**Kick-off: guided pneumatic cylinder**

Builders of packaging and assembly lines ask us for an air cylinder that carries its tool on a guided plate, so that they needn't build guides around it. We expect to sell 1,500 a year.

**Work**
- Stroke 75 mm. The user can shorten the outward end by at least 20 mm.
- Rated thrust (pressure times area) at 0.5 MPa: 402 N out, 346 N back. Supply up to 1.0 MPa, proof pressure 1.5 MPa.
- Payload 17 kg. With 170 N across the stroke at the tool face, droop at full reach is at most 0.3 mm when new. Free twist of the plate: at most 0.1° either way.
- 500 mm/s with a 3 kg tool, at least 200 mm/s with the full payload; 12 double strokes a minute, two shifts.
- A tool hanging downward must stay up when the machine drops its valves, even if a tube has burst.
- A signal at each end of the stroke.
- Dusty air, -5 to 60 °C.

**Fit**
- Retracted: at most 310 x 190 x 135 mm without tubes, and 6.5 kg, since one person fits it.
- Base screws on 144 x 80 mm: M8 from above or M10 from below. Side threads: M8 on 50 x 56 mm.
- Tool threads: M6 on 120 x 56 mm and M8 on 50 x 54 mm, both centred 40 mm above the base.
- The machine has 6 mm tube, closed-centre 5/3 valves, 3/2 valves, and 24 V inputs with 3-pin M8 plugs.
- A worn cylinder must come out without disturbing the guides or the mounting. It is also sold alone, for brackets with M24 x 2 nuts or a 10 mm pivot pin in a 20 mm fork.

**Money and means**
- Works cost: 190 euros.
- We are a pneumatics machine shop. We have no hardening or cylindrical grinding, and special tooling may cost 6,000 euros in all.

# The design

Directions: x runs across, y along the stroke from the block's rear face, z up from the base.

## What the slide has to carry

1. **Thrust sets the bore.** 402 N at 0.5 MPa needs 804 mm², which is a 32 mm bore. A 25 mm bore gives only 245 N. The return thrust of 346 N leaves about 113 mm² for the rod, so the rod is 12 mm.
2. **Lifting.** The moving frame weighs about 2.1 kg. With the payload that is 19.1 kg x 9.81 = 187 N, or 54% of the return thrust that lifts a hanging tool.
3. **Highest pressure.** If the rear chamber is at 1.0 MPa while the front exhaust is throttled under a hanging load, the front chamber sees (804 + 187) / 691 = 1.43 MPa. That is only just under the proof pressure. So a relieving regulator comes in the slide's box, to be fitted ahead of the 5/3 valve. Set to 0.6 MPa, it brings this down to (0.6 x 804 + 187) / 691 = 0.97 MPa, which leaves a factor of 1.5.

## Where the cylinder goes

4. **A whole round cylinder lies between two guide rods, in the open channel of a U-shaped block.**
   - Behind the block it is too long: block 110, plate 14, flange 12 and cylinder with tail 178 make 314 mm without any gap.
   - On top of a closed block it is too high. The rods must stay near the tool pattern's centre, 40 mm up. Their 18 mm hubs, the 17.5 mm cover radius and 72 mm of fittings above the cylinder's axis then reach 148 mm.
   - A bore honed in the block itself would be compact, but one scratch would scrap the block, and the cylinder couldn't be sold alone.
5. **Rods and cylinder share one height, 46 mm**, so the thrust passes midway between the rods.
6. **The cylinder is held by its nose only.** A 12 mm flange on the block's front takes the M24 x 2 nose and its nut. With the tool plate and four screws off, the cylinder slides out forward; rods, yoke and block stay put.

## Keeping the plate straight at full reach

7. **Rods: 20 mm hardened, chromed shaft on 100 mm centres, bought ground to f7.** The bushes' outer edges are 100 mm apart, and the tool face reaches 130 mm beyond them.
   - Bending, with 85 N a rod: 85 x 130² x 230 / (3 x 210,000 x 7,854) = 0.07 mm.
   - The greatest play, 0.10 mm, adds 0.05 + 0.10 x 130/100 = 0.18 mm. Total 0.25 mm.
   - 16 mm rods bend 2.4 times as much and reach about 0.31 mm, even with their own finer fit.
8. **Bushes: four oil-filled sintered bronze, 20 x 26 x 25.** The front pair carries 170 x 218/75 = 494 N, or 0.49 MPa on each. Ball bushes of 32 mm outside would leave 1.75 mm of wall to the mounting holes, and cost more. Each bronze pair is sized in line after pressing. The room between them holds grease, fed by a ball oiler, and wipers keep out dust.
9. **A yoke ties the rods behind the block.** It closes the frame and gives the outward stop something to meet. Its open arch, radius 28, passes over the cylinder's tail and rear fitting.

## Making the block within the tooling limit

10. **The block is an extruded 6063-T6 section.** A pressure-casting die would break the tooling budget. Solid stock would start at 163 x 78 x 110 mm, 3.8 kg, for a 2.4 kg part. A steel block would weigh about 7 kg and miss the mass limit alone.

## Ending the stroke

11. **Two nitrile pads end the full stroke; one M10 bolt shortens it.** The bolt has a polyurethane bumper and meets the yoke. The gap from block to yoke follows: stroke 75.4, lock nut 5, head 8 and bumper 5 make 93.4, so it is 94 mm. With the bolt screwed in, the pads land first.
12. **Speed with the full payload gives way to cost.** Pads and bumper are taken as good for 0.65 J a stroke, still to be tested. That would only just allow 3 kg at 500 mm/s (½ x 5.1 x 0.5² = 0.64 J) or 17 kg at 260 mm/s. Air cushions would allow more, but need longer covers and two more needles; they must come in if the pads fail.
13. **The yoke must not slip on its rods.** The bumper may pass on 2.4 kN, an estimate. Each slit clamp is expected to hold 2.5 kN, and a cone-point screw in a groove of the rod 3 kN more. The clamp's hinge is only 4 mm thick and is estimated at 165 to 230 MPa, so the yoke is 7075-T6, which yields at about 500 MPa. A push test must prove the hold before release.

## Inside the cylinder

14. **Barrel: 304 tube, 34 x 32 mm, rolled into grooves of 6061-T6 covers.** At 1.5 MPa its hoop stress is 1.5 x 16 / 1 = 24 MPa. It is non-magnetic, so band-mounted reed switches sense a ring magnet in the piston.
15. **The piston is two turned halves** with the magnet free between them, a U-cup in each and a nylon wear ring around the magnet.
16. **A floating coupling joins rod and plate.** It gives 0.6 mm sideways and 0.3 mm endways, so small errors between cylinder and guides don't load the rod seal.

## Holding a hanging tool

17. **A pilot check valve screws straight into the front port**, with no tube between. It has its own pilot line from a 3/2 valve. When that line drops, the air under the piston is shut in.
18. **Both fittings throttle the exhaust.** The rear elbow is turned 42° forward, so its tube end stays ahead of the yoke at full stroke.

## Making, at 1,500 a year

- Block: extruded, sawn, milled; both guide bores in one set-up; anodised.
- Flange, tool plate, yoke: milled from plate; rod seats of plate and yoke each in one set-up; the yoke slit last.
- Guide rods, piston rod: bought chromed and ground; only ends, grooves and flats machined.
- Covers, piston halves, rod bush, coupling: turned from bar.
- Barrel: precision tube, faced, honed, and rolled after fitting.
- Switch bands and clamps: formed stainless strip. End pads: cut on a steel-rule die.
- Bought: guide bushes, wipers, seals, magnet, switches, fittings, stop bolt, oilers and fasteners; for the box, the regulator and a bleed valve, neither in the model yet.

## Assembly and service

1. Fit bush, seals and pads to the covers. Build the piston on its rod with locking adhesive.
2. Pass the rod through the front cover. Add barrel, both bands and rear cover; roll both ends; leak-test.
3. Clamp the nose in the flange. Add lock nut, coupling and switches.
4. Press and size the bushes, grease the block, and fit wipers, dowels and oilers. Screw the flange on.
5. Slide the rods in from the front. Fit plate, stop bolt and yoke; tighten the yoke's set screws, then its clamps.
6. Add the fittings; set stroke, switches and throttles. An M8 x 12 screw is fitted in one side hole.

The switches and their leads stand still, so no cable flexes.

## Check against the brief

| Target | Verdict |
|---|---|
| Stroke 75 mm, shortened by 20 | Met: 75.4 mm; the bolt stops it down to 52 |
| 402 / 346 N at 0.5 MPa | Met, before seal friction |
| 1.0 MPa supply, 1.5 MPa proof | Barrel at 24 MPa, against a yield of about 205; rolled joints to be tested. The front chamber sees up to 0.97 MPa with the regulator, and 1.43 MPa if it is left out or fails |
| Droop 0.3 mm | 0.25 mm calculated; to be tested with the joints' own give |
| Free twist 0.1° | Met: 0.10 mm of play over 100 mm is 0.06° either way |
| Speeds | To be tested; pads taken as good for 500 mm/s with 3 kg and 260 mm/s with 17 kg |
| Duty, dust, temperature | Life to be tested, in dust and at both -5 and 60 °C |
| Hanging tool stays up | To be tested |
| Signal at each end | Along the stroke, each switch sits within 3 mm of the magnet's middle; switching to be tested |
| 310 x 190 x 135 mm | Met: 281 x 171 x 118, with the side screw but without the switch leads |
| 6.5 kg | Met: 5.5 kg, from volumes |
| Mounting, tool, air and plug interfaces | Met: base 144 x 80, sides 50 x 56, tool 120 x 56 and 50 x 54; 6 mm tube, 3-pin M8 |
| Cylinder exchange, brackets | Met: M24 x 2 at both ends, 10 mm hole in a 19 mm tail; the tool plate comes off first |
| 190 euros, tooling 6,000 | Not costed; this must be done before release, and the regulator and bleed valve in the box count too; extrusion, plain bushes, stock shafts and rubber pads serve it |

Trade-offs, and hazards that stay open:

- The check valve shuts only when its pilot drops. If the front tube bursts while the pilot is on, the load sinks until the machine vents the pilot. So the 3/2 valve's coil is wired in parallel with the 5/3 valve's outward coil. It gives pilot air only while the 5/3 valve drives the tool down or, on a level slide, out; the throttle holds that stroke back. With the fittings as drawn, a tool that points upward isn't held if the rear tube bursts. For such a tool the two fittings change places, and the 3/2 valve's coil goes with the inward one. At its present angle the check valve reaches 24 mm to the side, which leaves 4 mm in the yoke's arch, and its tubes must be led off above the yoke. The throttle's elbow is then turned backward, clear of the flange.
- The chambers stay charged after a stop. Venting the rear line alone would drive the slide home. For service, lower the load fully, or run a level slide fully out; then lock off the supply and bleed both chambers. Pilot air is then gone, so the check valve has a hand bleed for its chamber, a button that stands above the block's top. Press it first, until that chamber is empty; then open the bleed valve from the box, which is fitted in the other line.
- The stop bolt lies 41 mm beside and 31 mm below the thrust line. At 804 N it puts about 41 N m on the guides (25 N m at the regulator's 482 N), and a 2.4 kN knock up to 123 N m. Over 75 mm between bush centres that is 1.6 MPa on each bush. If they wear in the life test, a second bolt must go into the free thread opposite.
- A landing on the rear pad may pull the barrel's rolled joints with 3 kN, an estimate; they need a pull test and an endurance run, and a deeper groove if they give.
- For the full stroke, the front switch band is slid 25 mm forward and turned 20° to clear the check valve.
- The rod seal goes in before rolling, so a worn cylinder is changed whole.
- The gaps at the stop bolt and behind the tool plate need the machine's guard. So does the hand bleed: pressed while a tool is still up, it lets the tool come down. Builders must still be asked to confirm these guards.

design.py (build123d, millimetres) builds the pieces and their assembly, and ends with product, the parts list, where each made piece names the folder of its shop programs. Its other words: bodies: what moves as one, the first standing still; joins: how the copies of a body hold; joints: a tree, each at 0 in the pose drawn; after: joints that move first; holds_by: the pair that keeps a setting, or hand, or load; stops: copies that meet at the end of a range; cables: drawn only; order: each copy with the way it comes from, and how far; show: about six seconds of the product at work; stands: false if it is held, hung or bolted down; mounted: what a wall, door or bench holds; in_place: wound, tied or threaded where it sits; yearly: how many are made in a year; spec: the ratings, loads, sizes and flows of such a product; drives: what moves each axis; tools: tool points with their payload; tolerances: datums, sizes and fits that matter, by piece. Part 1 of 2:

FILE: design.py
"""Guided pneumatic slide, 32 mm bore and 75 mm stroke, drawn retracted.

x runs across, y along the stroke toward the tool plate, z up; y = 0 is the block's rear face.
"""

from math import acos, atan2, cos, degrees, hypot, radians, sin, tan

from build123d import *


# ---- The axis
BORE, STROKE = 32, 75
OVERSTROKE = 0.4  # puts the stroke in the middle of its +0.8/0
AXIS_Z = 46  # cylinder and guide rods above the base
ROD_X = 50
EDGE, FINE_EDGE = 0.5, 0.3  # lead-ins, and chamfers on thin walls
PITCH = {4: 0.7, 6: 1, 8: 1.25, 10: 1.5}  # ISO 261 coarse
CORE = {6: 5, 8: 6.8, 10: 8.5}
CLEAR = {6: 6.6, 8: 9}
COUNTERBORE = (11, 6.5)  # for ISO 4762 M6 heads
RUN_OUT = 3  # pitches drilled beyond a blind thread

# ---- Guide block
BLOCK_L, BLOCK_W, BLOCK_H, BLOCK_CHAMFER, BLOCK_FILLET = 110, 163, 78, 2, 1
CHANNEL_W, CHANNEL_FLOOR, SLOPE = 48, 20, 12
GROOVE_Z, GROOVE_CHAMFER, HUB_R = (37, 51), 2, 18  # along each wall of the channel, down to the hub round the guide bore
RECESS_Z, RECESS_DEPTH = (17, 61), 1.5  # along each side
GUIDE_BORE = 26
WIPER_D, WIPER_H, WIPER_SEAT, WIPER_PRESS = 28, 3.5, 5, 0.2  # depths
MOUNT_X, MOUNT_Y, MOUNT_COUNTERBORE = 72, (15, 95), (14, 8)
MOUNT_THREAD = (10, 20)  # from below
SIDE_Y, SIDE_Z, SIDE_THREAD = (30, 80), (10, 66), (8, 15)  # depth
OIL_X, OIL_Y, OIL_WELL = 61, 55, (6, 11)  # depth
OILER_L, OILER_PRESS = 6, 0.08  # a ball oiler DIN 3410 F shuts each well at its bottom
OIL_FEED = (3, 27)  # down to the grease room between the bushes
SLOPE_Y, SLOPE_THREAD, SLOPE_DOWN = (62, 83), (6, 7), 7  # SLOPE_DOWN: below the top
STOP_X, STOP_Z, STOP_THREAD = 41, 15, (10, 42)  # depth
FLANGE_SCREW_X, FLANGE_SCREW_Z, FLANGE_THREAD = 45, (14, 68), (6, 16)
DOWEL_X, DOWEL_Z, DOWEL_D, DOWEL_L, DOWEL_IN = 28, 11, 5, 12, 7
DOWEL_SEAT, DOWEL_DRILL = 4.98, (4.8, 9)  # an undersize reamer, so that the m6 pin is tight

# ---- Guide rods, bushes and wipers
GUIDE_D, GUIDE_TAIL, GUIDE_CHAMFER = 20, 12, 0.8
F7 = 0.03  # chromed rod is sold ground to f7, this much under its size
GUIDE_SEAT, GUIDE_THREAD = (GUIDE_D, 4.5), (8, 19)  # H7 in the plate, and in the rod
GUIDE_FLATS, GUIDE_FLATS_AT = (17, 8), 6.5  # from the plate end, so that they never reach a wiper
GUIDE_GROOVE = (1.5, 1.75)  # floor and depth of the 90 degree groove for the yoke's set screw
BUSH_L, BUSH_PRESS = 25, 0.04  # ISO 2795, 20 x 26 x 25
BUSH_SIZED = 0.05  # one mandrel sizes each pair in line to E7 after pressing, which leaves 0.06 to 0.1 of play

# ---- Cylinder flange
FLANGE_W, FLANGE_Z, FLANGE_T, FLANGE_CHAMFER = 157, (2, 76), 12, 1
FLANGE_ROD_HOLE, NOSE_HOLE, NUT_POCKET = 22, 24.2, (46, 6)
DOWEL_HOLE, DOWEL_SLOT = (5.1, 6), 1

# ---- Tool plate
PLATE_Y, PLATE_W, PLATE_Z, PLATE_T = 146, 148, (6, 74), 14
NOTCH = (18, 6)
TOOL_HOLES = {6: (60, (12, 68)), 8: (25, (13, 67))}  # thread: x and rows
TOP_HOLE_X, TOP_THREAD = 45, (8, 10)
CUP_SEAT, CUP_THREAD, CUP_SCREW_SINK, SUNK_HEAD = (28, 9), 6, 13.8, 13.44  # ISO 10642 M6
LOW_HEAD, LOW_COUNTERBORE = (5, 5), (14, 5.5)  # height and key of the rod screws' heads, DIN 7984 M8

# ---- Yoke
YOKE_GAP, YOKE_W, YOKE_Z, YOKE_T, ARCH_R = 94, 128, (6, 76), 15, 28
SLIT, CLAMP_Z, CLAMP_COUNTERBORE, CLAMP_THREAD = 1.2, 18, (13.4, 8), (8, 35)  # depths from the side
SET_SCREW, SET_TIP = (8, 12), 2  # ISO 4027, down in each ear's hole
JAW_SHIFT = 0.015  # a closing jaw pushes its rod inward by this, so the bores lie as much further out

# ---- Cylinder
BARREL_D, COVER_D, COVER_FLATS = 34, 35, 32
BODY_L, REAR_COVER_L, FRONT_COVER_L = 151, 17, 22
REAR_PORT, FRONT_PORT = 8, 12  # from the covers' outer faces
PORT_D, PORT_PITCH, PORT_CORE, PORT_DEPTH = 9.73, 0.907, 8.7, 12
NECK_D, NECK_PITCH, NECK_CHAMFER = 24, 2, 1.5  # M24 x 2 on nose and tail
NECK_RELIEF = (21, 3)
TAIL_L, TAIL_FLATS, TAIL_HOLE, TAIL_HOLE_AT = 27, 19, 10, 14
TAIL_PILOT = 2  # a plain collar; the thread ends in a relief before it
TAIL_MAJOR, TAIL_PITCH_D = 23.85, 22.57  # ISO 965 M24 x 2-6g: 23.68 to 23.96, and 22.49 to 22.66 with the anodising
TAIL_THREAD_ROOT, TAIL_THREAD_TURNS = 0.3, 13  # the tail's thread lies open
NOSE_L, NOSE_NUT = 14, (32, 8)
NOSE_PILOT = 2.5  # centres the nose in the flange
SPIGOT_D, SPIGOT_L = 31.9, 7
ROLL_DEPTH, ROLL_L, ROLL_RAMP = 0.7, 2, 0.8  # the barrel's rolled ends
ORING, ORING_GROOVE, ORING_AT = (29, 1.5), (29.6, 2.1), 3.5
PAD_D, PAD_BORE, PAD_T, PAD_RECESS, PAD_GAP = 26, 17, 3, 1, 3  # 90 Shore A
AIR_D, AIR_DEPTH = 16, 22  # from the spigots' faces
ROD_SEAL_GROOVE, ROD_SEAL_L, ROD_SEAL_GAP = (18, 5.5), 6, 0.3  # a closed groove in the nose
MOUTH_D, MOUTH_L, MOUTH_LEAD_IN = 16, 2, 1  # the shoulder that holds the rod seal against the air; the bush passes through it
THROAT_D, ROD_BUSH_D, ROD_BUSH_L, ROD_BUSH_PRESS = 12.5, 15, 12, 0.04  # the bush lies behind the seal, in clean air
BUSH_CLOSES = 0.03  # its bore is made this much over, and closes to size when it is pressed in
PISTON_D, PISTON_HALF = 31, 6.7
PIN_HOLE, PIN_CIRCLE = (3, 4), 18  # in the piston's face, for a two-pin driver
CUP_GROOVE, CUP_LAND = (24, 3.5), 1.5  # for U-cups 24 x 32 x 3
MAGNET_BORE, MAGNET_D, MAGNET_L, MAGNET_PLAY = 18, 28, 5, 0.2  # play in its bore and at its end
WEAR_RING = (31.8, 4.8, 1.5)  # across, wide and its gap
ROD_D, ROD_L, ROD_LEAD_IN = 12, 162, (0.5, 1.4)
STUB_D, STUB_THREAD_L, HOLDER_BORE = 8, 14, 8.1  # M8 in the piston
ROD_THREAD, ROD_THREAD_L, ROD_RELIEF = (10, 1.25), 22, (8.2, 2)

# ---- Floating coupling
CUP_HEX, CUP_L, CUP_FLOOR, CUP_BORE, CUP_STAND_OFF, CUP_PLAY = 30, 16, 6, 24, 0.5, 0.2
CUP_CORNER = [(CUP_HEX / 2 - EDGE, 0), (CUP_HEX / 2 + 3, 2)]  # the hexagon's chamfer
CLIP_GROOVE, CLIP_T, CLIP_BACK, CLIP_LUG = (25.2, 1.3), 1.2, 2.6, (4.4, 2)  # DIN 472 24 x 1.2
WASHER_BORE, THRUST_T, SUPPORT_T = 17, 1, 1.5
FLOAT_COLLAR, FLOAT_NECK, FLOAT_L, FLOAT_FLATS = (22, 3), 15, 16, (13, 7)  # the flats take a DIN 3110 spanner, 6 thick
FLOAT_PLAY = 0.2  # at the end of the stack, so that the circlip always seats

# ---- Switches and their bands
SWITCH_L, SWITCH_W, SWITCH_TOP, LEAD_H = 26, 11, 29, 22  # heights above the axis
SWITCH_Y, BAND_Y, LEAD_RECESS = (-5, 44), (-7, 42), (7.5, 26, 1.5)  # the recess: wide, its top, deep
CLAMP_L, CLAMP_INSIDE, CLAMP_T, CLAMP_R, CLAMP_TOP, CLAMP_LEG = 15, 11.4, 1, 1, 36, 10
CLAMP_SLOT, SLOT_H, CLINCH_HOLE, BAND_SCREW = (8.6, 1.2), 30, 5.4, (4, 10)  # inside the clamp
BAND_W, BAND_T, BAND_R, BAND_KNEE, BAND_HOOK = 8, 0.5, 0.5, 7.3, 3
BAND_WRAP = BARREL_D / 2 - 0.15  # it lies on the barrel; the screw's pull is drawn as 0.15 into it
LEAD_D, PLUG_L = 3.6, 33

# ---- Fittings, for 6 x 4 tube
TUBE_D, TUBE_BORE, TUBE_L, TUBE_IN = 6, 4, 17, 11
STUD_THREAD_L, STUD_D, STUD_BORE, BANJO_D, GALLERY_D, WAY_D = 6.5, 10, 5, 15, 12, 3
THROTTLE_TURN, THROTTLE_ARM_H, THROTTLE_ARM_L, THROTTLE_BODY_H = 42, 11, 22, 14
CHECK_TURN, CHECK_ARM_H, CHECK_ARM_L, CHECK_BODY_H = -57, 9, 17, 17
CHECK_ELBOW, CHECK_ELBOW_H, CHECK_TOP, CHECK_SEAM = (9.5, 14.5), 34, 31, 7.5  # the elbow swivels at the seam
BLEED_D, BLEED_REACH, BLEED_H = 4, 9, 21.5  # the hand bleed's button, low on the hexagon so that a spanner still fits above it
PILOT_ARM_H, PILOT_ARM_L = 19, 17
PILOT_D = 7.72  # R 1/16, ISO 7-1
NEEDLE_D, NEEDLE_PITCH, NEEDLE_TURNS, NEEDLE_SEAT = 4, 0.5, 5, 2.6

# ---- Stop bolt, M10 x 45
STOP_L, STOP_HEX, STOP_HEAD, STOP_NUT, STOP_SET = 45, 17, 8, 5, 52  # STOP_SET: the stroke that it leaves
BUMPER_D, BUMPER_PROUD, BUMPER_SUNK = 14, 5, 2  # polyurethane of 90 Shore A, bonded into the head

# ---- Places that follow from the sizes
SIDES = (-1, 1)
PORT_Z = AXIS_Z + COVER_FLATS / 2
REAR_Y = BLOCK_L - BODY_L
BARREL_Y, BARREL_L = REAR_Y + REAR_COVER_L, BODY_L - REAR_COVER_L - FRONT_COVER_L
REAR_PORT_Y, FRONT_PORT_Y = REAR_Y + REAR_PORT, BLOCK_L - FRONT_PORT
MAGNET_ROOM, TRAVEL = MAGNET_L + MAGNET_PLAY, STROKE + OVERSTROKE
PISTON_Y, PISTON_L = BARREL_Y + SPIGOT_L - PAD_RECESS + PAD_T, 2 * PISTON_HALF + MAGNET_ROOM
YOKE_Y = -YOKE_GAP - YOKE_T
GUIDE_Y = YOKE_Y - GUIDE_TAIL
GUIDE_L = PLATE_Y + GUIDE_SEAT[1] - GUIDE_Y
GUIDE_GROOVE_AT = GUIDE_TAIL + YOKE_T / 2
TOOL_Y = PLATE_Y + PLATE_T
CUP_Y = PLATE_Y + CUP_SEAT[1] - CUP_L
CUP_ROOM = CUP_L - CUP_FLOOR
SUPPORT_AT = CUP_ROOM - 2 * THRUST_T - FLOAT_COLLAR[1] - SUPPORT_T  # from the cup's rim
CLIP_AT = SUPPORT_AT - FLOAT_PLAY  # the circlip's inner face
FLOAT_Y = CUP_Y + CUP_ROOM - THRUST_T - FLOAT_L
STOP_Y = -YOKE_GAP + STOP_SET + BUMPER_PROUD + STOP_HEAD
SET_Z = AXIS_Z + (GUIDE_D - F7) / 2 - GUIDE_GROOVE[1] + (SET_TIP - GUIDE_GROOVE[0]) / 2  # the set screw's tip, with its cone on both flanks
MOUTH_Y = NOSE_L - MOUTH_L  # from the nose's shoulder
ROD_SEAL_Y = MOUTH_Y - ROD_SEAL_GROOVE[1]
ROD_BUSH_Y = ROD_SEAL_Y - ROD_BUSH_L
TAIL_ROOT_R = TAIL_PITCH_D / 2 - (NECK_PITCH / 2 - TAIL_THREAD_ROOT) / 2 / tan(radians(30))
SLOPE_X, SLOPE_Z = CHANNEL_W / 2 + SLOPE - SLOPE_DOWN, BLOCK_H - SLOPE_DOWN
THROTTLE_WAY, THROTTLE_TOP = THROTTLE_ARM_H - 1, THROTTLE_BODY_H + 6
NEEDLE_LIFT = NEEDLE_TURNS * NEEDLE_PITCH
MIN = (Align.CENTER, Align.CENTER, Align.MIN)
MAX = (Align.CENTER, Align.CENTER, Align.MAX)


def both(x, others):
    """A hole pattern on both sides of the middle."""
    return [(side * x, other) for side in SIDES for other in others]


def rear_face(y):
    return Plane(origin=(0, y, 0), x_dir=(1, 0, 0), z_dir=(0, -1, 0))


def front_face(y):
    return Plane(origin=(0, y, 0), x_dir=(-1, 0, 0), z_dir=(0, 1, 0))


def facing(at, way):
    return Plane(origin=at, z_dir=way)


def bored_hole(d, depth):
    """A flat-bottomed hole with a lead-in."""
    Cylinder(d / 2, depth, align=MAX, mode=Mode.SUBTRACT)
    Cone(d / 2, d / 2 + EDGE, EDGE, align=MAX, mode=Mode.SUBTRACT)


def tapped_hole(d, depth):
    bored_hole(d, depth)
    Cylinder(CORE[d] / 2, depth + RUN_OUT * PITCH[d], align=MAX, mode=Mode.SUBTRACT)


def step(d, start, end, lead=0.0, trail=0.0):
    """Points (radius, y) of one turned diameter, chamfered at its start and its end."""
    way = 1 if end > start else -1
    first = [(d / 2 - lead, start), (d / 2, start + way * abs(lead))] if lead else [(d / 2, start)]
    last = [(d / 2, end - way * abs(trail)), (d / 2 - trail, end)] if trail else [(d / 2, end)]
    return first + last


def block_section():
    """The extruded U, across and up."""
    side, wall, c = BLOCK_W / 2, CHANNEL_W / 2, BLOCK_CHAMFER
    half = [
        (side - c, 0), (side, c),
        (side, RECESS_Z[0]), (side - RECESS_DEPTH, RECESS_Z[0] + RECESS_DEPTH),
        (side - RECESS_DEPTH, RECESS_Z[1] - RECESS_DEPTH), (side, RECESS_Z[1]),
        (side, BLOCK_H - c), (side - c, BLOCK_H),
        (wall + SLOPE, BLOCK_H), (wall, BLOCK_H - SLOPE),
        (wall, GROOVE_Z[1] + GROOVE_CHAMFER), (wall + GROOVE_CHAMFER, GROOVE_Z[1]),
        (ROD_X, GROOVE_Z[1]), (ROD_X, GROOVE_Z[0]), (wall, GROOVE_Z[0]), (wall, CHANNEL_FLOOR),
    ]
    with BuildSketch() as section:
        Polygon(*half, *[(-x, z) for x, z in reversed(half)], align=None)
        with Locations(*both(ROD_X, [AXIS_Z])):
            Circle(HUB_R)
        fillet([v for v in section.vertices() if v.Y > 0 and abs(v.Y - AXIS_Z) > 0.01], BLOCK_FILLET)
    return section.sketch


def make_guide_block():
    with BuildPart() as block:
        with BuildSketch(Plane.XZ):
            add(block_section())
            with Locations(*both(ROD_X, [AXIS_Z])):
                Circle(GUIDE_BORE / 2, mode=Mode.SUBTRACT)
        extrude(amount=-BLOCK_L)
        with Locations(rear_face(0), front_face(BLOCK_L)), Locations(*both(ROD_X, [AXIS_Z])):
            bored_hole(WIPER_D, WIPER_SEAT)
        with Locations(rear_face(0)), Locations(*both(STOP_X, [STOP_Z])):
            tapped_hole(*STOP_THREAD)
        with Locations(front_face(BLOCK_L)):
            with Locations(*both(FLANGE_SCREW_X, FLANGE_SCREW_Z)):
                tapped_hole(*FLANGE_THREAD)
            with Locations(*both(DOWEL_X, [DOWEL_Z])):
                bored_hole(DOWEL_SEAT, DOWEL_IN)
                Hole(DOWEL_DRILL[0] / 2, DOWEL_DRILL[1])
        with Locations(Plane.XY.offset(BLOCK_H)):
            with Locations(*both(MOUNT_X, MOUNT_Y)):
                bored_hole(*MOUNT_COUNTERBORE)
                with Locations((0, 0, -MOUNT_COUNTERBORE[1])):
                    bored_hole(CORE[MOUNT_THREAD[0]], BLOCK_H)
            with Locations(*both(OIL_X, [OIL_Y])):
                bored_hole(*OIL_WELL)
                Hole(OIL_FEED[0] / 2, OIL_FEED[1])
        with Locations(*[facing((x, y, 0), (0, 0, -1)) for x, y in both(MOUNT_X, MOUNT_Y)]):
            bored_hole(*MOUNT_THREAD)
        with Locations(*[facing((s * BLOCK_W / 2, y, z), (s, 0, 0)) for s in SIDES for y in SIDE_Y for z in SIDE_Z]):
            tapped_hole(*SIDE_THREAD)
        with Locations(*[facing((s * SLOPE_X, y, SLOPE_Z), (-s, 0, 1)) for s in SIDES for y in SLOPE_Y]):
            tapped_hole(*SLOPE_THREAD)
    return block.part


def make_cylinder_flange():
    with BuildPart() as flange:
        with BuildSketch(Plane.XZ) as outline:
            with Locations((0, sum(FLANGE_Z) / 2)):
                Rectangle(FLANGE_W, FLANGE_Z[1] - FLANGE_Z[0])
            chamfer(outline.vertices(), FLANGE_CHAMFER)
            with Locations(*both(ROD_X, [AXIS_Z])):
                Circle(FLANGE_ROD_HOLE / 2, mode=Mode.SUBTRACT)
        extrude(amount=-FLANGE_T)
        with Locations(rear_face(0)):
            with Locations((0, AXIS_Z)):
                bored_hole(NOSE_HOLE, FLANGE_T)
            with Locations((-DOWEL_X, DOWEL_Z)):
                bored_hole(*DOWEL_HOLE)
        with BuildSketch(Plane.XZ):  # the second dowel only clocks the flange
            with Locations((DOWEL_X, DOWEL_Z)):
                SlotCenterToCenter(DOWEL_SLOT, DOWEL_HOLE[0])
        extrude(amount=-DOWEL_HOLE[1], mode=Mode.SUBTRACT)
        with Locations(front_face(FLANGE_T)):
            with Locations((0, AXIS_Z)):
                Hole(NUT_POCKET[0] / 2, NUT_POCKET[1])
            with Locations(*both(FLANGE_SCREW_X, FLANGE_SCREW_Z)):
                CounterBoreHole(CLEAR[6] / 2, COUNTERBORE[0] / 2, COUNTERBORE[1])
    return flange.part


def make_tool_plate():
    with BuildPart() as plate:
        with BuildSketch(Plane.XZ):
            with Locations((0, sum(PLATE_Z) / 2)):
                Rectangle(PLATE_W, PLATE_Z[1] - PLATE_Z[0])
            with Locations((0, PLATE_Z[1] - NOTCH[1] / 2)):
                Rectangle(*NOTCH, mode=Mode.SUBTRACT)
        extrude(amount=-PLATE_T)
        with Locations(rear_face(0)):
            with Locations(*both(ROD_X, [AXIS_Z])):
                bored_hole(*GUIDE_SEAT)
            with Locations((0, AXIS_Z)):
                bored_hole(*CUP_SEAT)
        with Locations(front_face(PLATE_T)):
            with Locations(*both(ROD_X, [AXIS_Z])):
                CounterBoreHole(CLEAR[8] / 2, LOW_COUNTERBORE[0] / 2, LOW_COUNTERBORE[1])
            with Locations((0, AXIS_Z)):
                CounterSinkHole(CLEAR[6] / 2, CUP_SCREW_SINK / 2, PLATE_T, 90)
        for d, (x, rows) in TOOL_HOLES.items():
            with Locations(rear_face(0), front_face(PLATE_T)), Locations(*both(x, rows)):
                bored_hole(d, PLATE_T)
        with Locations(Plane.XY.offset(PLATE_Z[1])), Locations(*both(TOP_HOLE_X, [PLATE_T / 2])):
            tapped_hole(*TOP_THREAD)
    return plate.part


def make_yoke():
    with BuildPart() as yoke:
        with BuildSketch(Plane.XZ):
            with Locations((0, sum(YOKE_Z) / 2)):
                Rectangle(YOKE_W, YOKE_Z[1] - YOKE_Z[0])
            with Locations((0, YOKE_Z[1])):
                SlotCenterToCenter(2 * (YOKE_Z[1] - AXIS_Z), 2 * ARCH_R, rotation=90, mode=Mode.SUBTRACT)
        extrude(amount=-YOKE_T)
        with Locations(rear_face(0), front_face(YOKE_T)), Locations(*both(ROD_X + JAW_SHIFT, [AXIS_Z])):
            bored_hole(GUIDE_D, YOKE_T)
        with Locations(Plane.XY.offset(YOKE_Z[1])), Locations(*both(ROD_X, [YOKE_T / 2])):
            bored_hole(SET_SCREW[0], YOKE_Z[1] - AXIS_Z)
        with Locations(*[facing((s * YOKE_W / 2, YOKE_T / 2, CLAMP_Z), (s, 0, 0)) for s in SIDES]):
            CounterBoreHole(CLEAR[8] / 2, CLAMP_COUNTERBORE[0] / 2, CLAMP_COUNTERBORE[1], YOKE_W / 2 - ROD_X)
            tapped_hole(*CLAMP_THREAD)
        with BuildSketch(Plane.XZ):
            with Locations(*both(ROD_X, [AXIS_Z / 2])):
                Rectangle(SLIT, AXIS_Z)
        extrude(amount=-YOKE_T, mode=Mode.SUBTRACT)
    return yoke.part


def make_guide_rod():
    d, (floor, depth), groove = GUIDE_D - F7, GUIDE_GROOVE, GUIDE_GROOVE_AT
    with BuildPart() as rod:
        with BuildSketch():
            Polygon((0, 0), *step(d, 0, groove - floor / 2, GUIDE_CHAMFER, depth), *step(d, groove + floor / 2, GUIDE_L, depth, EDGE), (0, GUIDE_L), align=None)
        revolve(axis=Axis.Y)
        flats(GUIDE_FLATS[0], GUIDE_L - GUIDE_FLATS_AT - GUIDE_FLATS[1], GUIDE_FLATS[1], (90, 270))
        with Locations(front_face(GUIDE_L)):
            tapped_hole(*GUIDE_THREAD)
    return rod.part


def make_barrel():
    with BuildPart() as barrel:
        with BuildSketch():
            run = [(-ROLL_DEPTH, 0), (-ROLL_DEPTH, ROLL_L), (0, ROLL_L + ROLL_RAMP)]
            run += [(r, BARREL_L - y) for r, y in reversed(run)]
            Polygon(*[(BARREL_D / 2 + r, y) for r, y in run], *[(BORE / 2 + r, y) for r, y in reversed(run)], align=None)
        revolve(axis=Axis.Y)
    return barrel.part


def spigot(shoulder, way):
    """A cover's spigot from its shoulder to the pad's recess: the groove for the barrel's end, then the O-ring's."""
    rolled, end = BORE - 2 * ROLL_DEPTH, ORING_AT + ORING_GROOVE[1]
    points = [*step(rolled, 0, ROLL_L), *step(SPIGOT_D, ROLL_L + ROLL_DEPTH, ORING_AT), *step(ORING_GROOVE[0], ORING_AT, end),
              *step(SPIGOT_D, end, SPIGOT_L, 0, EDGE), *step(PAD_D, SPIGOT_L, SPIGOT_L - PAD_RECESS)]
    return [(r, shoulder + way * y) for r, y in points]


def flats(across, y, length, turns):
    """Cuts flats on a piece that lies along y; turn 0 is the top."""
    with Locations(*[Pos(0, y, 0) * Rot(0, turn, 0) * Pos(0, 0, across / 2) for turn in turns]):
        Box(across * 2, length, across, align=(Align.CENTER, Align.MIN, Align.MIN), mode=Mode.SUBTRACT)


def tail_thread_turn():
    """One turn of the 60 degree groove, starting just behind the tail's end."""
    start, root = -TAIL_L - NECK_PITCH, TAIL_ROOT_R
    out = TAIL_MAJOR / 2 - root + 0.05
    narrow, wide = TAIL_THREAD_ROOT / 2, TAIL_THREAD_ROOT / 2 + out * tan(radians(30))
    with BuildPart() as turn:
        with BuildLine():
            helix = Helix(NECK_PITCH, NECK_PITCH, root, center=(0, start, 0), direction=(0, 1, 0))
        out_way = helix @ 0 - Vector(0, start, 0)
        with BuildSketch(Plane(origin=(0, 0, 0), x_dir=out_way, z_dir=out_way.cross(Vector(0, 1, 0)))):
            Polygon((root, start - narrow), (root + out, start - wide), (root + out, start + wide), (root, start + narrow), align=None)
        sweep(is_frenet=True)
    return turn.part


def make_rear_cover():
    inner, relief, groove = REAR_COVER_L + SPIGOT_L, -TAIL_PILOT - NECK_RELIEF[1], tail_thread_turn()
    with BuildPart() as cover:
        with BuildSketch():
            Polygon((0, -TAIL_L), *step(TAIL_MAJOR, -TAIL_L, relief, NECK_CHAMFER), *step(NECK_RELIEF[0], relief, -TAIL_PILOT),
                    *step(TAIL_MAJOR, -TAIL_PILOT, 0), *step(COVER_D, 0, REAR_COVER_L, EDGE, EDGE), *spigot(REAR_COVER_L, 1),
                    *step(AIR_D, inner - PAD_RECESS, inner - AIR_DEPTH), (0, inner - AIR_DEPTH), align=None)
        revolve(axis=Axis.Y)
        flats(COVER_FLATS, 0, REAR_COVER_L, (0, 90, 270))
        flats(TAIL_FLATS, -TAIL_L, TAIL_L - TAIL_PILOT, (90, 270))
        for k in range(TAIL_THREAD_TURNS):
            add(Pos(0, k * NECK_PITCH, 0) * groove, mode=Mode.SUBTRACT)
        with Locations(facing((TAIL_FLATS / 2, -TAIL_HOLE_AT, 0), (1, 0, 0))):
            Hole(TAIL_HOLE / 2, TAIL_FLATS)
        with Locations((0, REAR_PORT, COVER_FLATS / 2)):
            bored_hole(PORT_D, PORT_DEPTH)
    return cover.part


def make_front_cover():
    inner, relief = -FRONT_COVER_L - SPIGOT_L, NOSE_PILOT + NECK_RELIEF[1]
    with BuildPart() as cover:
        with BuildSketch():
            Polygon(*step(NECK_D, NOSE_L, relief, NECK_CHAMFER), *step(NECK_RELIEF[0], relief, NOSE_PILOT), *step(NECK_D, NOSE_PILOT, 0),
                    *step(COVER_D, 0, -FRONT_COVER_L, EDGE, EDGE), *spigot(-FRONT_COVER_L, -1),
                    *step(AIR_D, inner + PAD_RECESS, inner + AIR_DEPTH), *step(THROAT_D, inner + AIR_DEPTH, ROD_BUSH_Y),
                    *step(ROD_BUSH_D, ROD_BUSH_Y, ROD_SEAL_Y, 0, -EDGE), *step(ROD_SEAL_GROOVE[0], ROD_SEAL_Y, MOUTH_Y),
                    *step(MOUTH_D, MOUTH_Y, NOSE_L, 0, -MOUTH_LEAD_IN), align=None)
        revolve(axis=Axis.Y)
        flats(COVER_FLATS, -FRONT_COVER_L, FRONT_COVER_L, (0, 90, 270))
        with Locations((0, -FRONT_PORT, COVER_FLATS / 2)):
            bored_hole(PORT_D, PORT_DEPTH)
    return cover.part


def piston_half():
    """The rim of either half of the piston, from its outer face: land, U-cup groove, land."""
    end = CUP_LAND + CUP_GROOVE[1]
    return [*step(PISTON_D, 0, CUP_LAND, EDGE), *step(CUP_GROOVE[0], CUP_LAND, end), *step(PISTON_D, end, PISTON_HALF)]


def make_piston():
    """Screwed against the holder, with the magnet free between them. Locking adhesive seals its thread and the holder's bore."""
    length = PISTON_HALF + MAGNET_ROOM
    with BuildPart() as piston:
        with BuildSketch():
            Polygon(*piston_half(), *step(MAGNET_BORE - MAGNET_PLAY, PISTON_HALF, length, 0, EDGE), *step(STUB_D, length, 0, -EDGE, -EDGE), align=None)
        revolve(axis=Axis.Y)
        with Locations(rear_face(0)), PolarLocations(PIN_CIRCLE / 2, 2):
            Hole(PIN_HOLE[0] / 2, PIN_HOLE[1])
    return piston.part


def make_magnet_holder():
    with BuildPart() as holder:
        with BuildSketch():
            Polygon(*piston_half(), *step(HOLDER_BORE, PISTON_HALF, 0, -EDGE, -EDGE), align=None)
        revolve(axis=Axis.Y)
    return holder.part


def make_piston_rod():
    """Round all the way through the seal; a collet holds it while the piston is screwed on."""
    d, shoulder = ROD_D - F7, ROD_L - ROD_THREAD_L
    with BuildPart() as rod:
        with BuildSketch():
            Polygon((0, 0), *step(STUB_D, 0, PISTON_L, 1), *step(d, PISTON_L, shoulder - ROD_LEAD_IN[1]), (d / 2 - ROD_LEAD_IN[0], shoulder),
                    *step(ROD_RELIEF[0], shoulder, shoulder + ROD_RELIEF[1]),
                    *step(ROD_THREAD[0], shoulder + ROD_RELIEF[1], ROD_L, 0, 1), (0, ROD_L), align=None)
        revolve(axis=Axis.Y)
    return rod.part


def make_rod_bush():
    with BuildPart() as bush:
        with BuildSketch():
            Polygon(*step(ROD_BUSH_D + ROD_BUSH_PRESS, 0, ROD_BUSH_L, EDGE), *step(ROD_D + BUSH_CLOSES, ROD_BUSH_L, 0, -FINE_EDGE, -FINE_EDGE), align=None)
        revolve(axis=Axis.Y)
    return bush.part


def make_end_pad():
    """The gap lets air reach the whole face of the piston."""
    with BuildPart() as pad:
        with BuildSketch():
            Circle(PAD_D / 2)
            Circle(PAD_BORE / 2, mode=Mode.SUBTRACT)
            Rectangle(PAD_GAP, PAD_D, align=(Align.CENTER, Align.MIN), mode=Mode.SUBTRACT)
        extrude(amount=PAD_T)
    return pad.part


def make_coupling_cup():
    hex_l, groove = CUP_L - CUP_SEAT[1] - CUP_STAND_OFF, CLIP_AT - CLIP_GROOVE[1]
    with BuildPart() as cup:
        with BuildSketch(Plane.XZ):
            RegularPolygon(CUP_HEX / 2, 6, major_radius=False, rotation=30)
        extrude(amount=-CUP_L)
        with BuildSketch():
            Polygon(*CUP_CORNER, (CUP_CORNER[1][0], hex_l), *step(CUP_SEAT[0] - CUP_PLAY, hex_l, CUP_L, 0, EDGE),
                    *step(CUP_THREAD, CUP_L, CUP_ROOM, -EDGE), *step(CUP_BORE, CUP_ROOM, CLIP_AT), *step(CLIP_GROOVE[0], CLIP_AT, groove),
                    *step(CUP_BORE, groove, 0, 0, -FINE_EDGE), align=None)
        revolve(axis=Axis.Y, mode=Mode.INTERSECT)
    return cup.part


def make_coupling_nut():
    neck = FLOAT_L - FLOAT_COLLAR[1]
    with BuildPart() as nut:
        with BuildSketch():
            Polygon(*step(FLOAT_NECK, 0, neck, EDGE), *step(FLOAT_COLLAR[0], neck, FLOAT_L, FINE_EDGE, FINE_EDGE),
                    *step(ROD_THREAD[0], FLOAT_L, 0, -EDGE, -EDGE), align=None)
        revolve(axis=Axis.Y)
        flats(FLOAT_FLATS[0], 0, FLOAT_FLATS[1], (90, 270))
    return nut.part


def make_band_clamp():
    outside = CLAMP_INSIDE / 2 + CLAMP_T
    with BuildPart() as clamp:
        with BuildSketch(Plane.XZ) as section:
            with Locations((0, CLAMP_TOP - CLAMP_LEG)):
                RectangleRounded(2 * outside, 2 * CLAMP_LEG, CLAMP_R + CLAMP_T)
                RectangleRounded(CLAMP_INSIDE, 2 * (CLAMP_LEG - CLAMP_T), CLAMP_R, mode=Mode.SUBTRACT)
                Rectangle(2 * outside, CLAMP_LEG, align=(Align.CENTER, Align.MAX), mode=Mode.SUBTRACT)
        extrude(amount=CLAMP_L / 2, both=True)
        with Locations((0, 0, SLOT_H)):
            Box(2 * outside, *CLAMP_SLOT, align=MIN, mode=Mode.SUBTRACT)
        with Locations((0, 0, CLAMP_TOP)):
            Hole(CLINCH_HOLE / 2, CLAMP_T)
    return clamp.part


# The band leaves the barrel BAND_LEAN above its equator, runs straight to its knee, through the clamp's slot, and hooks upward.
KNEE = (BAND_KNEE - BAND_R, SLOT_H - BAND_R)
HOOK = (CLAMP_INSIDE / 2 + BAND_R, SLOT_H + BAND_T + BAND_R)
BAND_LEAN = degrees(atan2(KNEE[1], KNEE[0]) - acos((BAND_WRAP - BAND_R) / hypot(*KNEE)))


def make_switch_band():
    lean = Vector(cos(radians(BAND_LEAN)), sin(radians(BAND_LEAN)))
    knee, hook, up, out = Vector(KNEE), Vector(HOOK), Vector(0, 1), Vector(1, 0)
    with BuildPart() as band:
        with BuildSketch(Plane.XZ):
            with BuildLine():
                ends = []
                for skin in (0, BAND_T):
                    wrap, bend, curl = BAND_WRAP + skin, BAND_R + skin, BAND_R + BAND_T - skin
                    CenterArc((0, 0), wrap, -90, 90 + BAND_LEAN)
                    Line(lean * wrap, knee + lean * bend)
                    CenterArc(knee, bend, BAND_LEAN, 90 - BAND_LEAN)
                    Line(knee + up * bend, hook - up * curl)
                    CenterArc(hook, curl, 180, 90)
                    ends.append(Vector(HOOK[0] - curl, SLOT_H + BAND_HOOK))
                    Line(hook - out * curl, ends[-1])
                Line(*ends)
                Line((0, -BAND_WRAP), (0, -BAND_WRAP - BAND_T))
            make_face()
            mirror(about=Plane.YZ)
        extrude(amount=BAND_W / 2, both=True)
    return band.part


# ---- Bought parts, along z. Inside the fittings only the air's way is drawn, without poppets, seals and collets
def ring(outside, bore, length):
    with BuildPart() as part:
        Cylinder(outside / 2, length, align=MIN)
        Hole(bore / 2)
    return part.part


def turned(*points):
    with BuildPart() as part:
        with BuildSketch(Plane.XZ):
            Polygon(*points, align=None)
        revolve(axis=Axis.Z)
    return part.part


def hexagon(across, z, height, mode=Mode.ADD):
    """A hexagon with the corners of both faces chamfered, or a plain socket."""
    with BuildPart() as part:
        with BuildSketch(Plane.XY.offset(z)):
            RegularPolygon(across / 2, 6, major_radius=False)
        extrude(amount=height)
        if mode == Mode.ADD:
            with BuildSketch(Plane.XZ):
                Polygon((0, z), (across * 0.48, z), (across * 0.6, z + across * 0.07), (across * 0.6, z + height - across * 0.07),
                        (across * 0.48, z + height), (0, z + height), align=None)
            revolve(axis=Axis.Z, mode=Mode.INTERSECT)
    add(part.part, mode=mode)


def cap_screw(d, length, low_head=None):
    head, key = {6: (10, 5), 8: (13, 6)}[d]
    height, key = low_head or (d, key)
    with BuildPart() as screw:
        add(turned((0, -length), *step(d, -length, 0, 0.6), *step(head, 0, height, 0, d / 10), (0, height)))
        hexagon(key, height * 0.45, height, Mode.SUBTRACT)
    return screw.part


def set_screw(d, length, cone=0.5):
    with BuildPart() as screw:
        add(turned((0, -length), *step(d, -length, 0, cone), (0, 0)))
        hexagon(d / 2, -3.9, 4, Mode.SUBTRACT)
    return screw.part


def nut(d, across, height):
    with BuildPart() as part:
        hexagon(across, 0, height)
        Hole(d / 2)
    return part.part


def make_cup_screw():
    with BuildPart() as screw:
        add(turned((0, -12), *step(6, -12, 3 - SUNK_HEAD / 2, 0.6), (SUNK_HEAD / 2, 0), (0, 0)))
        hexagon(4, -2.6, 3, Mode.SUBTRACT)
    return screw.part


def make_stop_bolt():
    with BuildPart() as bolt:
        add(turned((0, -STOP_L), *step(10, -STOP_L, 0, 0.6), (0, 0)))
        hexagon(STOP_HEX, 0, STOP_HEAD)
        with Locations((0, 0, STOP_HEAD)):
            Hole(BUMPER_D / 2 + 0.05, BUMPER_SUNK)
    return bolt.part


def make_stop_bumper():
    foot, tip = STOP_HEAD - BUMPER_SUNK, STOP_HEAD + BUMPER_PROUD
    return turned((0, foot), *step(BUMPER_D, foot, tip, 0, EDGE), (0, tip))


def make_guide_bush():
    return turned(*step(GUIDE_BORE + BUSH_PRESS, 0, BUSH_L, EDGE, EDGE), *step(GUIDE_D + BUSH_SIZED, BUSH_L, 0, -EDGE, -EDGE))


def make_oiler():
    """Its sprung ball shuts the mouth."""
    ball = 1.5
    with BuildPart() as oiler:
        add(turned((0, 0), *step(OIL_WELL[0] + OILER_PRESS, 0, OILER_L, EDGE), (ball + EDGE, OILER_L), (0, OILER_L - ball - EDGE)))
        with Locations((0, 0, OILER_L - ball)):
            Sphere(ball)
    return oiler.part


def u_cup(bore, outside, height):
    """Its lips, at the top, stand 0.3 into the faces that they seal."""
    a, b, middle = bore / 2, outside / 2, (bore + outside) / 4
    return turned((a + 0.1, 0), (b - 0.1, 0), (b + 0.3, height - 0.6), (b + 0.3, height), (b - 0.7, height), (middle, height / 2),
                  (a + 0.7, height), (a - 0.3, height), (a - 0.3, height - 0.6))


def make_rod_seal():
    """From the pressure side: two sealing lips, the heel that bears on the groove's wall, and the wiper's lip."""
    a, b, heel = ROD_D / 2, ROD_SEAL_GROOVE[0] / 2, ROD_SEAL_GROOVE[1] - ROD_SEAL_GAP
    return turned((a - 0.3, 0), (a + 0.7, 0), ((a + b) / 2, 1.8), (b - 0.7, 0), (b + 0.3, 0), (b + 0.3, 0.6), (b, 2.5),
                  (b, heel), (a + 1.2, heel), (a + 0.4, ROD_SEAL_L),
                  (a - 0.2, ROD_SEAL_L), (a - 0.2, ROD_SEAL_L - 0.5), (a + 0.5, ROD_SEAL_L - 2), (a + 0.1, 2.8), (a - 0.3, 0.6))


def make_wiper():
    """Rubber over a steel case, which is sold oversize for its seat."""
    a, b = GUIDE_D / 2, (WIPER_D + WIPER_PRESS) / 2
    return turned((a + 0.6, 0), (b, 0), (b, WIPER_H), (b - 1.4, WIPER_H), (b - 1.8, WIPER_H - 1), (a + 0.6, WIPER_H + 1.5), (a - 0.2, WIPER_H + 1.5), (a - 0.2, WIPER_H + 0.8), (a + 0.6, WIPER_H - 1.5))


def split_ring(outside, bore, length, gap):
    with BuildPart() as part:
        add(ring(outside, bore, length))
        Box(gap, outside, length, align=(Align.CENTER, Align.MIN, Align.MIN), mode=Mode.SUBTRACT)
    return part.part


def make_circlip():
    """As it sits in its groove: widest at the back, with two lugs for the pliers."""
    outside, lug, offset, half_gap = CLIP_GROOVE[0] / 2, CLIP_LUG[0] / 2, 0.6, 30
    with BuildPart() as clip:
        with BuildSketch():
            Circle(outside)
            with Locations((0, offset)):
                Circle(outside - CLIP_BACK + offset, mode=Mode.SUBTRACT)
            Polygon((0, 0), *[(side * outside * tan(radians(half_gap)), outside) for side in reversed(SIDES)], align=None, mode=Mode.SUBTRACT)
            with PolarLocations(outside - lug - 0.1, 2, 90 - half_gap, 4 * half_gap):
                Circle(lug)
                Circle(CLIP_LUG[1] / 2, mode=Mode.SUBTRACT)
        extrude(amount=CLIP_T)
    return clip.part


def make_reed_switch():
    """It sits on the barrel, whose axis is y; the lead leaves toward -y."""
    with BuildPart() as switch:
        Box(SWITCH_W, SWITCH_L, SWITCH_TOP, align=MIN)
        chamfer(switch.edges().group_by(Axis.Z)[-1], 1)
        Cylinder(BARREL_D / 2, SWITCH_L, rotation=(90, 0, 0), mode=Mode.SUBTRACT)
        with BuildSketch(rear_face(-SWITCH_L / 2)):
            RectangleRounded(LEAD_RECESS[0], 2 * LEAD_RECESS[1], 1.5)
        extrude(amount=-LEAD_RECESS[2], mode=Mode.SUBTRACT)
    return switch.part


def make_plug_body():
    """Moulded over the lead, along z: a ribbed bend relief, then the grip."""
    ribs = [point for k in range(3) for point in (*step(6.5 + 0.8 * k, 3 * k, 3 * k + 1.8), *step(5, 3 * k + 1.8, 3 * k + 3))]
    with BuildPart() as body:
        add(turned(*ribs, *step(9.4, 9, PLUG_L - 6, 1), *step(7, PLUG_L - 6, PLUG_L - 12), *step(LEAD_D, PLUG_L - 12, 0)))
        with Locations((0, 0, 1)), PolarLocations(2.6, 4):
            Box(1, 1.2, 8.5, align=MIN)
    return body.part


def make_plug_shell():
    """M8 x 1 with three pins, IEC 61076-2-104."""
    ridges = [point for k in range(1, 6) for point in ((4, PLUG_L - 6 + k - 0.4), (3.6, PLUG_L - 6 + k), (4, PLUG_L - 6 + k + 0.4))]
    with BuildPart() as shell:
        add(turned((0, PLUG_L - 12), *step(7, PLUG_L - 12, PLUG_L - 6), (4, PLUG_L - 6), *ridges, (3.5, PLUG_L), *step(6, PLUG_L, PLUG_L - 5), (0, PLUG_L - 5)))
        with Locations((0, 0, PLUG_L - 5)), PolarLocations(1.7, 3, 0, 270):
            Cylinder(0.5, 4, align=MIN)
    return shell.part


def lead_tag(*flag):
    """A label wrapped round the lead, with the corners of its flag."""
    with BuildPart() as tag:
        Cylinder(LEAD_D / 2 + 0.4, 12)
        with BuildSketch(Plane.XZ):
            Polygon((0, -6), *flag, (0, 6), align=None)
        extrude(amount=0.15, both=True)
        Hole(LEAD_D / 2)
    return tag.part


def stud(body_h, way_h, bore_h):
    """The hollow R 1/8 stud that a fitting's body swivels on; z = 0 is the port's face."""
    add(turned(*step(PORT_D, -STUD_THREAD_L, 0, EDGE), *step(13, 0, 1), *step(STUD_D, 1, body_h), (0, body_h),
               (0, bore_h), *step(STUD_BORE, bore_h, -STUD_THREAD_L)))
    with Locations((0, 0, way_h)):
        Cylinder(WAY_D / 2, STUD_D, rotation=(0, 90, 0), mode=Mode.SUBTRACT)


def banjo_bore(way_h):
    Hole(STUD_D / 2)
    with Locations((0, 0, way_h)):
        Cylinder(GALLERY_D / 2, WAY_D + 1, mode=Mode.SUBTRACT)


def needle(inside, outside):
    """A needle with its fluted knob, from the face that it leaves."""
    with BuildPart() as part:
        add(turned((0, -inside - 1), (NEEDLE_SEAT / 2 - 0.8, -inside - 1), (NEEDLE_SEAT / 2 - 0.1, -inside), *step(NEEDLE_D, -inside, outside - 5),
                   *step(9, outside - 5, outside, EDGE, 1), (0, outside)))
        with Locations((0, 0, outside)), PolarLocations(4.6, 18):
            Cylinder(0.4, 5, align=MAX, mode=Mode.SUBTRACT)
    return part.part


def make_throttle_stud():
    with BuildPart() as part:
        stud(THROTTLE_BODY_H, THROTTLE_WAY, THROTTLE_WAY - 4)
        hexagon(13, THROTTLE_BODY_H, 4)
        with Locations((0, 0, THROTTLE_BODY_H + 4)):
            Cylinder(5, 2, align=MIN)
        with Locations((0, 0, THROTTLE_TOP)):
            CounterBoreHole(NEEDLE_SEAT / 2, NEEDLE_D / 2, THROTTLE_TOP - THROTTLE_WAY + WAY_D / 2, THROTTLE_TOP)
    return part.part


def make_throttle_body():
    with BuildPart() as body:
        with Locations((0, 0, 1)):
            Cylinder(BANJO_D / 2, THROTTLE_BODY_H - 1, align=MIN)
        with Locations(facing((0, 0, THROTTLE_ARM_H), (1, 0, 0))):
            add(turned((0, 5), *step(6, 5, 8), *step(14, 8, THROTTLE_ARM_L - 2, 1, EDGE), *step(11, THROTTLE_ARM_L - 2, THROTTLE_ARM_L, 0, EDGE), (0, THROTTLE_ARM_L)))
        banjo_bore(THROTTLE_WAY)
        with Locations(facing((THROTTLE_ARM_L, 0, THROTTLE_ARM_H), (1, 0, 0))):
            Hole(TUBE_D / 2, TUBE_IN)
            Hole(WAY_D / 2, THROTTLE_ARM_L)
    return body.part


def make_check_stud():
    with BuildPart() as part:
        stud(CHECK_BODY_H, CHECK_ARM_H, CHECK_ARM_H + WAY_D)
        with Locations((0, 0, CHECK_BODY_H)):
            Cylinder(7, 2, align=MIN)
        hexagon(12, CHECK_BODY_H + 2, CHECK_TOP - CHECK_BODY_H - 2)
        with Locations(facing((0, 0, BLEED_H), (0, -1, 0))):
            Cylinder(BLEED_D / 2, BLEED_REACH, align=MIN)
        with Locations((0, 0, CHECK_TOP)):
            Hole(PILOT_D / 2, 7)
    return part.part


def make_check_body():
    along, across = CHECK_ELBOW
    with BuildPart() as body:
        with Locations((0, 0, 1)):
            Cylinder(BANJO_D / 2, CHECK_BODY_H - 1, align=MIN)
        with Locations(facing((0, 0, CHECK_ARM_H), (1, 0, 0))):
            Cylinder(6.5, CHECK_ARM_L, align=MIN)
        with Locations(facing((along, 0, CHECK_ARM_H), (0, 1, 0))):
            add(turned((0, 0), *step(10.4, 0, CHECK_SEAM, 0, FINE_EDGE), *step(10.4, CHECK_SEAM + 0.1, across, FINE_EDGE), (0, across)))
        with Locations((along, across, 0)):
            add(turned((0, CHECK_ARM_H - 5.5), *step(12, CHECK_ARM_H - 5.5, CHECK_ELBOW_H - 3, 1.5), *step(8, CHECK_ELBOW_H - 3, CHECK_ELBOW_H - 1.5),
                       *step(12.5, CHECK_ELBOW_H - 1.5, CHECK_ELBOW_H), (0, CHECK_ELBOW_H)))
        banjo_bore(CHECK_ARM_H)
        with Locations(facing((CHECK_ARM_L, 0, CHECK_ARM_H), (1, 0, 0))):
            CounterBoreHole(NEEDLE_SEAT / 2, NEEDLE_D / 2, CHECK_ARM_L - along + WAY_D / 2, CHECK_ARM_L)
            Hole(4.5, 2)
        with Locations(facing((along, across, CHECK_ARM_H), (0, 1, 0))):
            Cylinder(WAY_D / 2, across, align=MAX, mode=Mode.SUBTRACT)
        with Locations((along, across, CHECK_ELBOW_H)):
            Hole(TUBE_D / 2, TUBE_L - 2)
            Hole(WAY_D / 2 + 0.2, CHECK_ELBOW_H - CHECK_ARM_H + 2)
    return body.part


def make_pilot_stud():
    with BuildPart() as part:
        add(turned((0, -6), *step(PILOT_D, -6, 6, EDGE), (0, 6)))
        hexagon(10, 6, 4.5)
        Hole(WAY_D / 2)
    return part.part


def make_pilot_body():
    with BuildPart() as body:
        add(turned((0, 10.5), *step(10, 10.5, PILOT_ARM_H + 5, 0, 2), (0, PILOT_ARM_H + 5)))
        with Locations(facing((0, 0, PILOT_ARM_H), (1, 0, 0))):
            add(turned((0, 0), *step(9, 0, 4), *step(12.5, 5, PILOT_ARM_L - 3.5, 0, FINE_EDGE), *step(11, PILOT_ARM_L - 3.5, PILOT_ARM_L - 2.8), *step(8, PILOT_ARM_L - 2.8, PILOT_ARM_L - 1.5),
                       *step(11.5, PILOT_ARM_L - 1.5, PILOT_ARM_L), (0, PILOT_ARM_L)))
        with Locations((0, 0, PILOT_ARM_H + 2)):
            Cylinder(WAY_D / 2 + 0.2, PILOT_ARM_H, align=MAX, mode=Mode.SUBTRACT)
        with Locations(facing((PILOT_ARM_L, 0, PILOT_ARM_H), (1, 0, 0))):
            Hole(TUBE_D / 2, TUBE_IN)
            Hole(WAY_D / 2, PILOT_ARM_L)
    return body.part


# ---- Places
def on_axis(y, x=0, turn=0):
    """For pieces drawn along y."""
    return Location((x, y, AXIS_Z), (0, 0, turn))


def forward(y, x=0, z=AXIS_Z):
    """For parts drawn along z, which then points to the tool plate."""
    return Location((x, y, z), (-90, 0, 0))


def backward(y, x=0, z=AXIS_Z):
    return Location((x, y, z), (90, 0, 0))


def sideways(x, y, z):
    return Location((x, y, z), (0, 90 if x > 0 else -90, 0))


def point(place, *at):
    return [round(v, 3) for v in (place * Pos(*at)).position]


STOP = backward(STOP_Y, -STOP_X, STOP_Z) * Rot(0, 0, 30)
THROTTLE = Location((0, REAR_PORT_Y, PORT_Z), (0, 0, THROTTLE_TURN))
CHECK = Location((0, FRONT_PORT_Y, PORT_Z), (0, 0, CHECK_TURN))
PILOT = Location((0, FRONT_PORT_Y, PORT_Z + CHECK_TOP))
THROTTLE_NEEDLE, THROTTLE_NEEDLE_L = THROTTLE * Pos(0, 0, THROTTLE_TOP), THROTTLE_TOP - THROTTLE_WAY + WAY_D / 2 - NEEDLE_LIFT
CHECK_NEEDLE, CHECK_NEEDLE_L = CHECK * sideways(CHECK_ARM_L, 0, CHECK_ARM_H), CHECK_ARM_L - CHECK_ELBOW[0] + WAY_D / 2 - NEEDLE_LIFT
REAR_TUBE = THROTTLE * sideways(THROTTLE_ARM_L - TUBE_IN, 0, THROTTLE_ARM_H)
FRONT_TUBE = CHECK * Pos(*CHECK_ELBOW, CHECK_ELBOW_H - TUBE_L + 2)
PILOT_TUBE = PILOT * sideways(PILOT_ARM_L - TUBE_IN, 0, PILOT_ARM_H)
LEAD_Z = AXIS_Z + LEAD_H
# Each lead: point and direction, from its switch, through its tag, to its plug.
LEADS = [
    [((0, SWITCH_Y[0] + SWITCH_L / 2 - LEAD_RECESS[2], LEAD_Z), (0, 1, 0)), ((-5, 22, 77), (-0.4, 1, 0.6)), ((-12, 40, 84), (-0.25, 1, 0.4)),
     ((-15, 72, 89), (0, 1, 0)), ((-15, 88, 89), (0, 1, 0)), ((-11, 109, 87), (0.45, 1, -0.15)), ((4, 124.5, 81), (1, 0.35, -0.8))],
    [((0, SWITCH_Y[1] - SWITCH_L / 2 + LEAD_RECESS[2], LEAD_Z), (0, -1, 0)), ((-8, 16, 66), (-0.7, -1, -0.1)), ((-16, -8, 66), (0, -1, 0)),
     ((-13, -44, 64), (0.2, -1, -0.05)), ((-10, -57, 63), (0.2, -1, -0.05)), ((-2, -78, 62), (0.2, -1, 0)), ((-3, -95, 62), (-0.22, -1, 0.18))],
]
TAG_WAYS = [(1, 0, 0), (1, 0, 0.6)]
PLUGS = [Location(facing(*lead[-1])) for lead in LEADS]
TAGS = [Location(Plane((Vector(lead[3][0]) + Vector(lead[4][0])) / 2, (along := (Vector(lead[4][0]) - Vector(lead[3][0])).normalized()).cross(Vector(way)).cross(along), along))
        for lead, way in zip(LEADS, TAG_WAYS)]

if __name__ == "__main__":
    guide_rod, guide_bush, wiper, end_pad = make_guide_rod(), make_guide_bush(), make_wiper(), make_end_pad()
    band, band_clamp, reed_switch = make_switch_band(), make_band_clamp(), make_reed_switch()
    plug_body, plug_shell = make_plug_body(), make_plug_shell()

    piston_seal, cover_seal = u_cup(CUP_GROOVE[0], BORE, 3), Torus(sum(ORING) / 2, ORING[1] / 2)
    thrust_washer, tube = ring(CUP_BORE - 0.1, WASHER_BORE, THRUST_T), ring(TUBE_D, TUBE_BORE, TUBE_L)
    flange_screw, rod_screw, clamp_screw = cap_screw(6, 20), cap_screw(8, 20, LOW_HEAD), cap_screw(8, 25)
    yoke_set_screw, band_screw, band_nut = set_screw(*SET_SCREW, (SET_SCREW[0] - SET_TIP) / 2), set_screw(*BAND_SCREW), nut(4, 7, 3.2)
    dowel = turned((0, 0), *step(DOWEL_D, 0, DOWEL_L, EDGE, EDGE), (0, DOWEL_L))
    clinch_nut = turned(*step(CLINCH_HOLE, -0.9, 0), *step(7.9, 0, 2), *step(4, 2, -0.9))
    oiler, oring_at = make_oiler(), ORING_AT + ORING_GROOVE[1] / 2
    guides = [side * ROD_X for side in SIDES]
    assembly = Compound(children=[
        Location((0, 0, 0)) * make_guide_block(),  # Guide block-1
        *[forward(y, x) * guide_bush for y in (WIPER_SEAT, BLOCK_L - WIPER_SEAT - BUSH_L) for x in guides],  # Guide bush
        *[place * wiper for place in [backward(WIPER_SEAT, x) for x in guides] + [forward(BLOCK_L - WIPER_SEAT, x) for x in guides]],  # Wiper
        *[Location((x, y, BLOCK_H - OIL_WELL[1])) * oiler for x, y in both(OIL_X, [OIL_Y])],  # Oiler
        *[forward(BLOCK_L - DOWEL_IN, x, z) * dowel for x, z in both(DOWEL_X, [DOWEL_Z])],  # Dowel
        Location((0, BLOCK_L, 0)) * make_cylinder_flange(),  # Cylinder flange-1
        *[forward(BLOCK_L + FLANGE_T - COUNTERBORE[1], x, z) * flange_screw for x, z in both(FLANGE_SCREW_X, FLANGE_SCREW_Z)],  # Flange screw, thread lock
        sideways(BLOCK_W / 2, SIDE_Y[0], SIDE_Z[1]) * cap_screw(8, 12),  # Side screw-1
        STOP * make_stop_bolt(),  # Stop bolt-1
        STOP * make_stop_bumper(),  # Stop bumper-1
        backward(0, -STOP_X, STOP_Z) * nut(10, 16, STOP_NUT),  # Stop lock nut-1
        on_axis(BARREL_Y) * make_barrel(),  # Barrel-1
        on_axis(REAR_Y) * make_rear_cover(),  # Rear cover-1
        on_axis(BLOCK_L) * make_front_cover(),  # Front cover-1
        *[forward(y) * cover_seal for y in (BARREL_Y + oring_at, BARREL_Y + BARREL_L - oring_at)],  # Cover seal
        *[place * end_pad for place in (forward(PISTON_Y - PAD_T), backward(PISTON_Y + PISTON_L + TRAVEL + PAD_T))],  # End pad
        on_axis(BLOCK_L + ROD_BUSH_Y) * make_rod_bush(),  # Rod bush-1
        forward(BLOCK_L + ROD_SEAL_Y + ROD_SEAL_GAP) * make_rod_seal(),  # Rod seal-1
        forward(BLOCK_L + FLANGE_T - NUT_POCKET[1]) * nut(NECK_D, *NOSE_NUT),  # Nose nut, thread lock-1
        on_axis(PISTON_Y) * make_piston_rod(),  # Piston rod-1
        on_axis(PISTON_Y) * make_piston(),  # Piston-1
        on_axis(PISTON_Y + PISTON_L, 0, 180) * make_magnet_holder(),  # Magnet holder-1
        forward(PISTON_Y + PISTON_HALF) * ring(MAGNET_D, MAGNET_BORE, MAGNET_L),  # Magnet-1
        forward(PISTON_Y + PISTON_HALF + MAGNET_PLAY) * split_ring(WEAR_RING[0], MAGNET_D, *WEAR_RING[1:]),  # Wear ring-1
        *[place * piston_seal for place in (backward(PISTON_Y + CUP_LAND + CUP_GROOVE[1]), forward(PISTON_Y + PISTON_L - CUP_LAND - CUP_GROOVE[1]))],  # Piston seal
        backward(FLOAT_Y) * nut(10, 16, 5),  # Rod lock nut-1
        on_axis(FLOAT_Y) * make_coupling_nut(),  # Coupling nut-1
        on_axis(CUP_Y) * make_coupling_cup(),  # Coupling cup-1
        *[forward(CUP_Y + y) * thrust_washer for y in (CUP_ROOM - THRUST_T, SUPPORT_AT + SUPPORT_T)],  # Thrust washer
        forward(CUP_Y + SUPPORT_AT) * ring(CUP_BORE - 0.1, WASHER_BORE, SUPPORT_T),  # Support washer-1
        backward(CUP_Y + CLIP_AT) * make_circlip(),  # Circlip-1
        forward(TOOL_Y - (CUP_SCREW_SINK - SUNK_HEAD) / 2) * make_cup_screw(),  # Coupling screw, thread lock-1
        Location((0, PLATE_Y, 0)) * make_tool_plate(),  # Tool plate-1
        *[on_axis(GUIDE_Y, x) * guide_rod for x in guides],  # Guide rod
        *[forward(TOOL_Y - LOW_COUNTERBORE[1], x) * rod_screw for x in guides],  # Rod screw, thread lock
        Location((0, YOKE_Y, 0)) * make_yoke(),  # Yoke-1
        *[sideways(side * (YOKE_W / 2 - CLAMP_COUNTERBORE[1]), YOKE_Y + YOKE_T / 2, CLAMP_Z) * clamp_screw for side in SIDES],  # Yoke clamp screw, thread lock
        *[Location((x, YOKE_Y + YOKE_T / 2, SET_Z + SET_SCREW[1])) * yoke_set_screw for x in guides],  # Yoke set screw, thread lock
        *[on_axis(y, 0, turn) * reed_switch for y, turn in zip(SWITCH_Y, (180, 0))],  # Reed switch
        *[place * plug_body for place in PLUGS],  # Plug body
        *[place * plug_shell for place in PLUGS],  # Plug shell
        TAGS[0] * lead_tag((4, -10), (9, -12), (23, -8), (24, -6), (19, 9), (17, 9), (5, 4)),  # Lead tag-1
        TAGS[1] * lead_tag((3, -16), (9, -11), (11, -4)),  # Folded lead tag-1
        *[on_axis(y) * band for y in BAND_Y],  # Switch band
        *[on_axis(y) * band_clamp for y in BAND_Y],  # Band clamp
        *[Location((0, y, AXIS_Z + CLAMP_TOP - CLAMP_T), (180, 0, 0)) * clinch_nut for y in BAND_Y],  # Clinch nut
        *[Location((0, y, AXIS_Z + SWITCH_TOP + BAND_SCREW[1])) * band_screw for y in BAND_Y],  # Band screw
        *[Location((0, y, AXIS_Z + CLAMP_TOP)) * band_nut for y in BAND_Y],  # Band lock nut
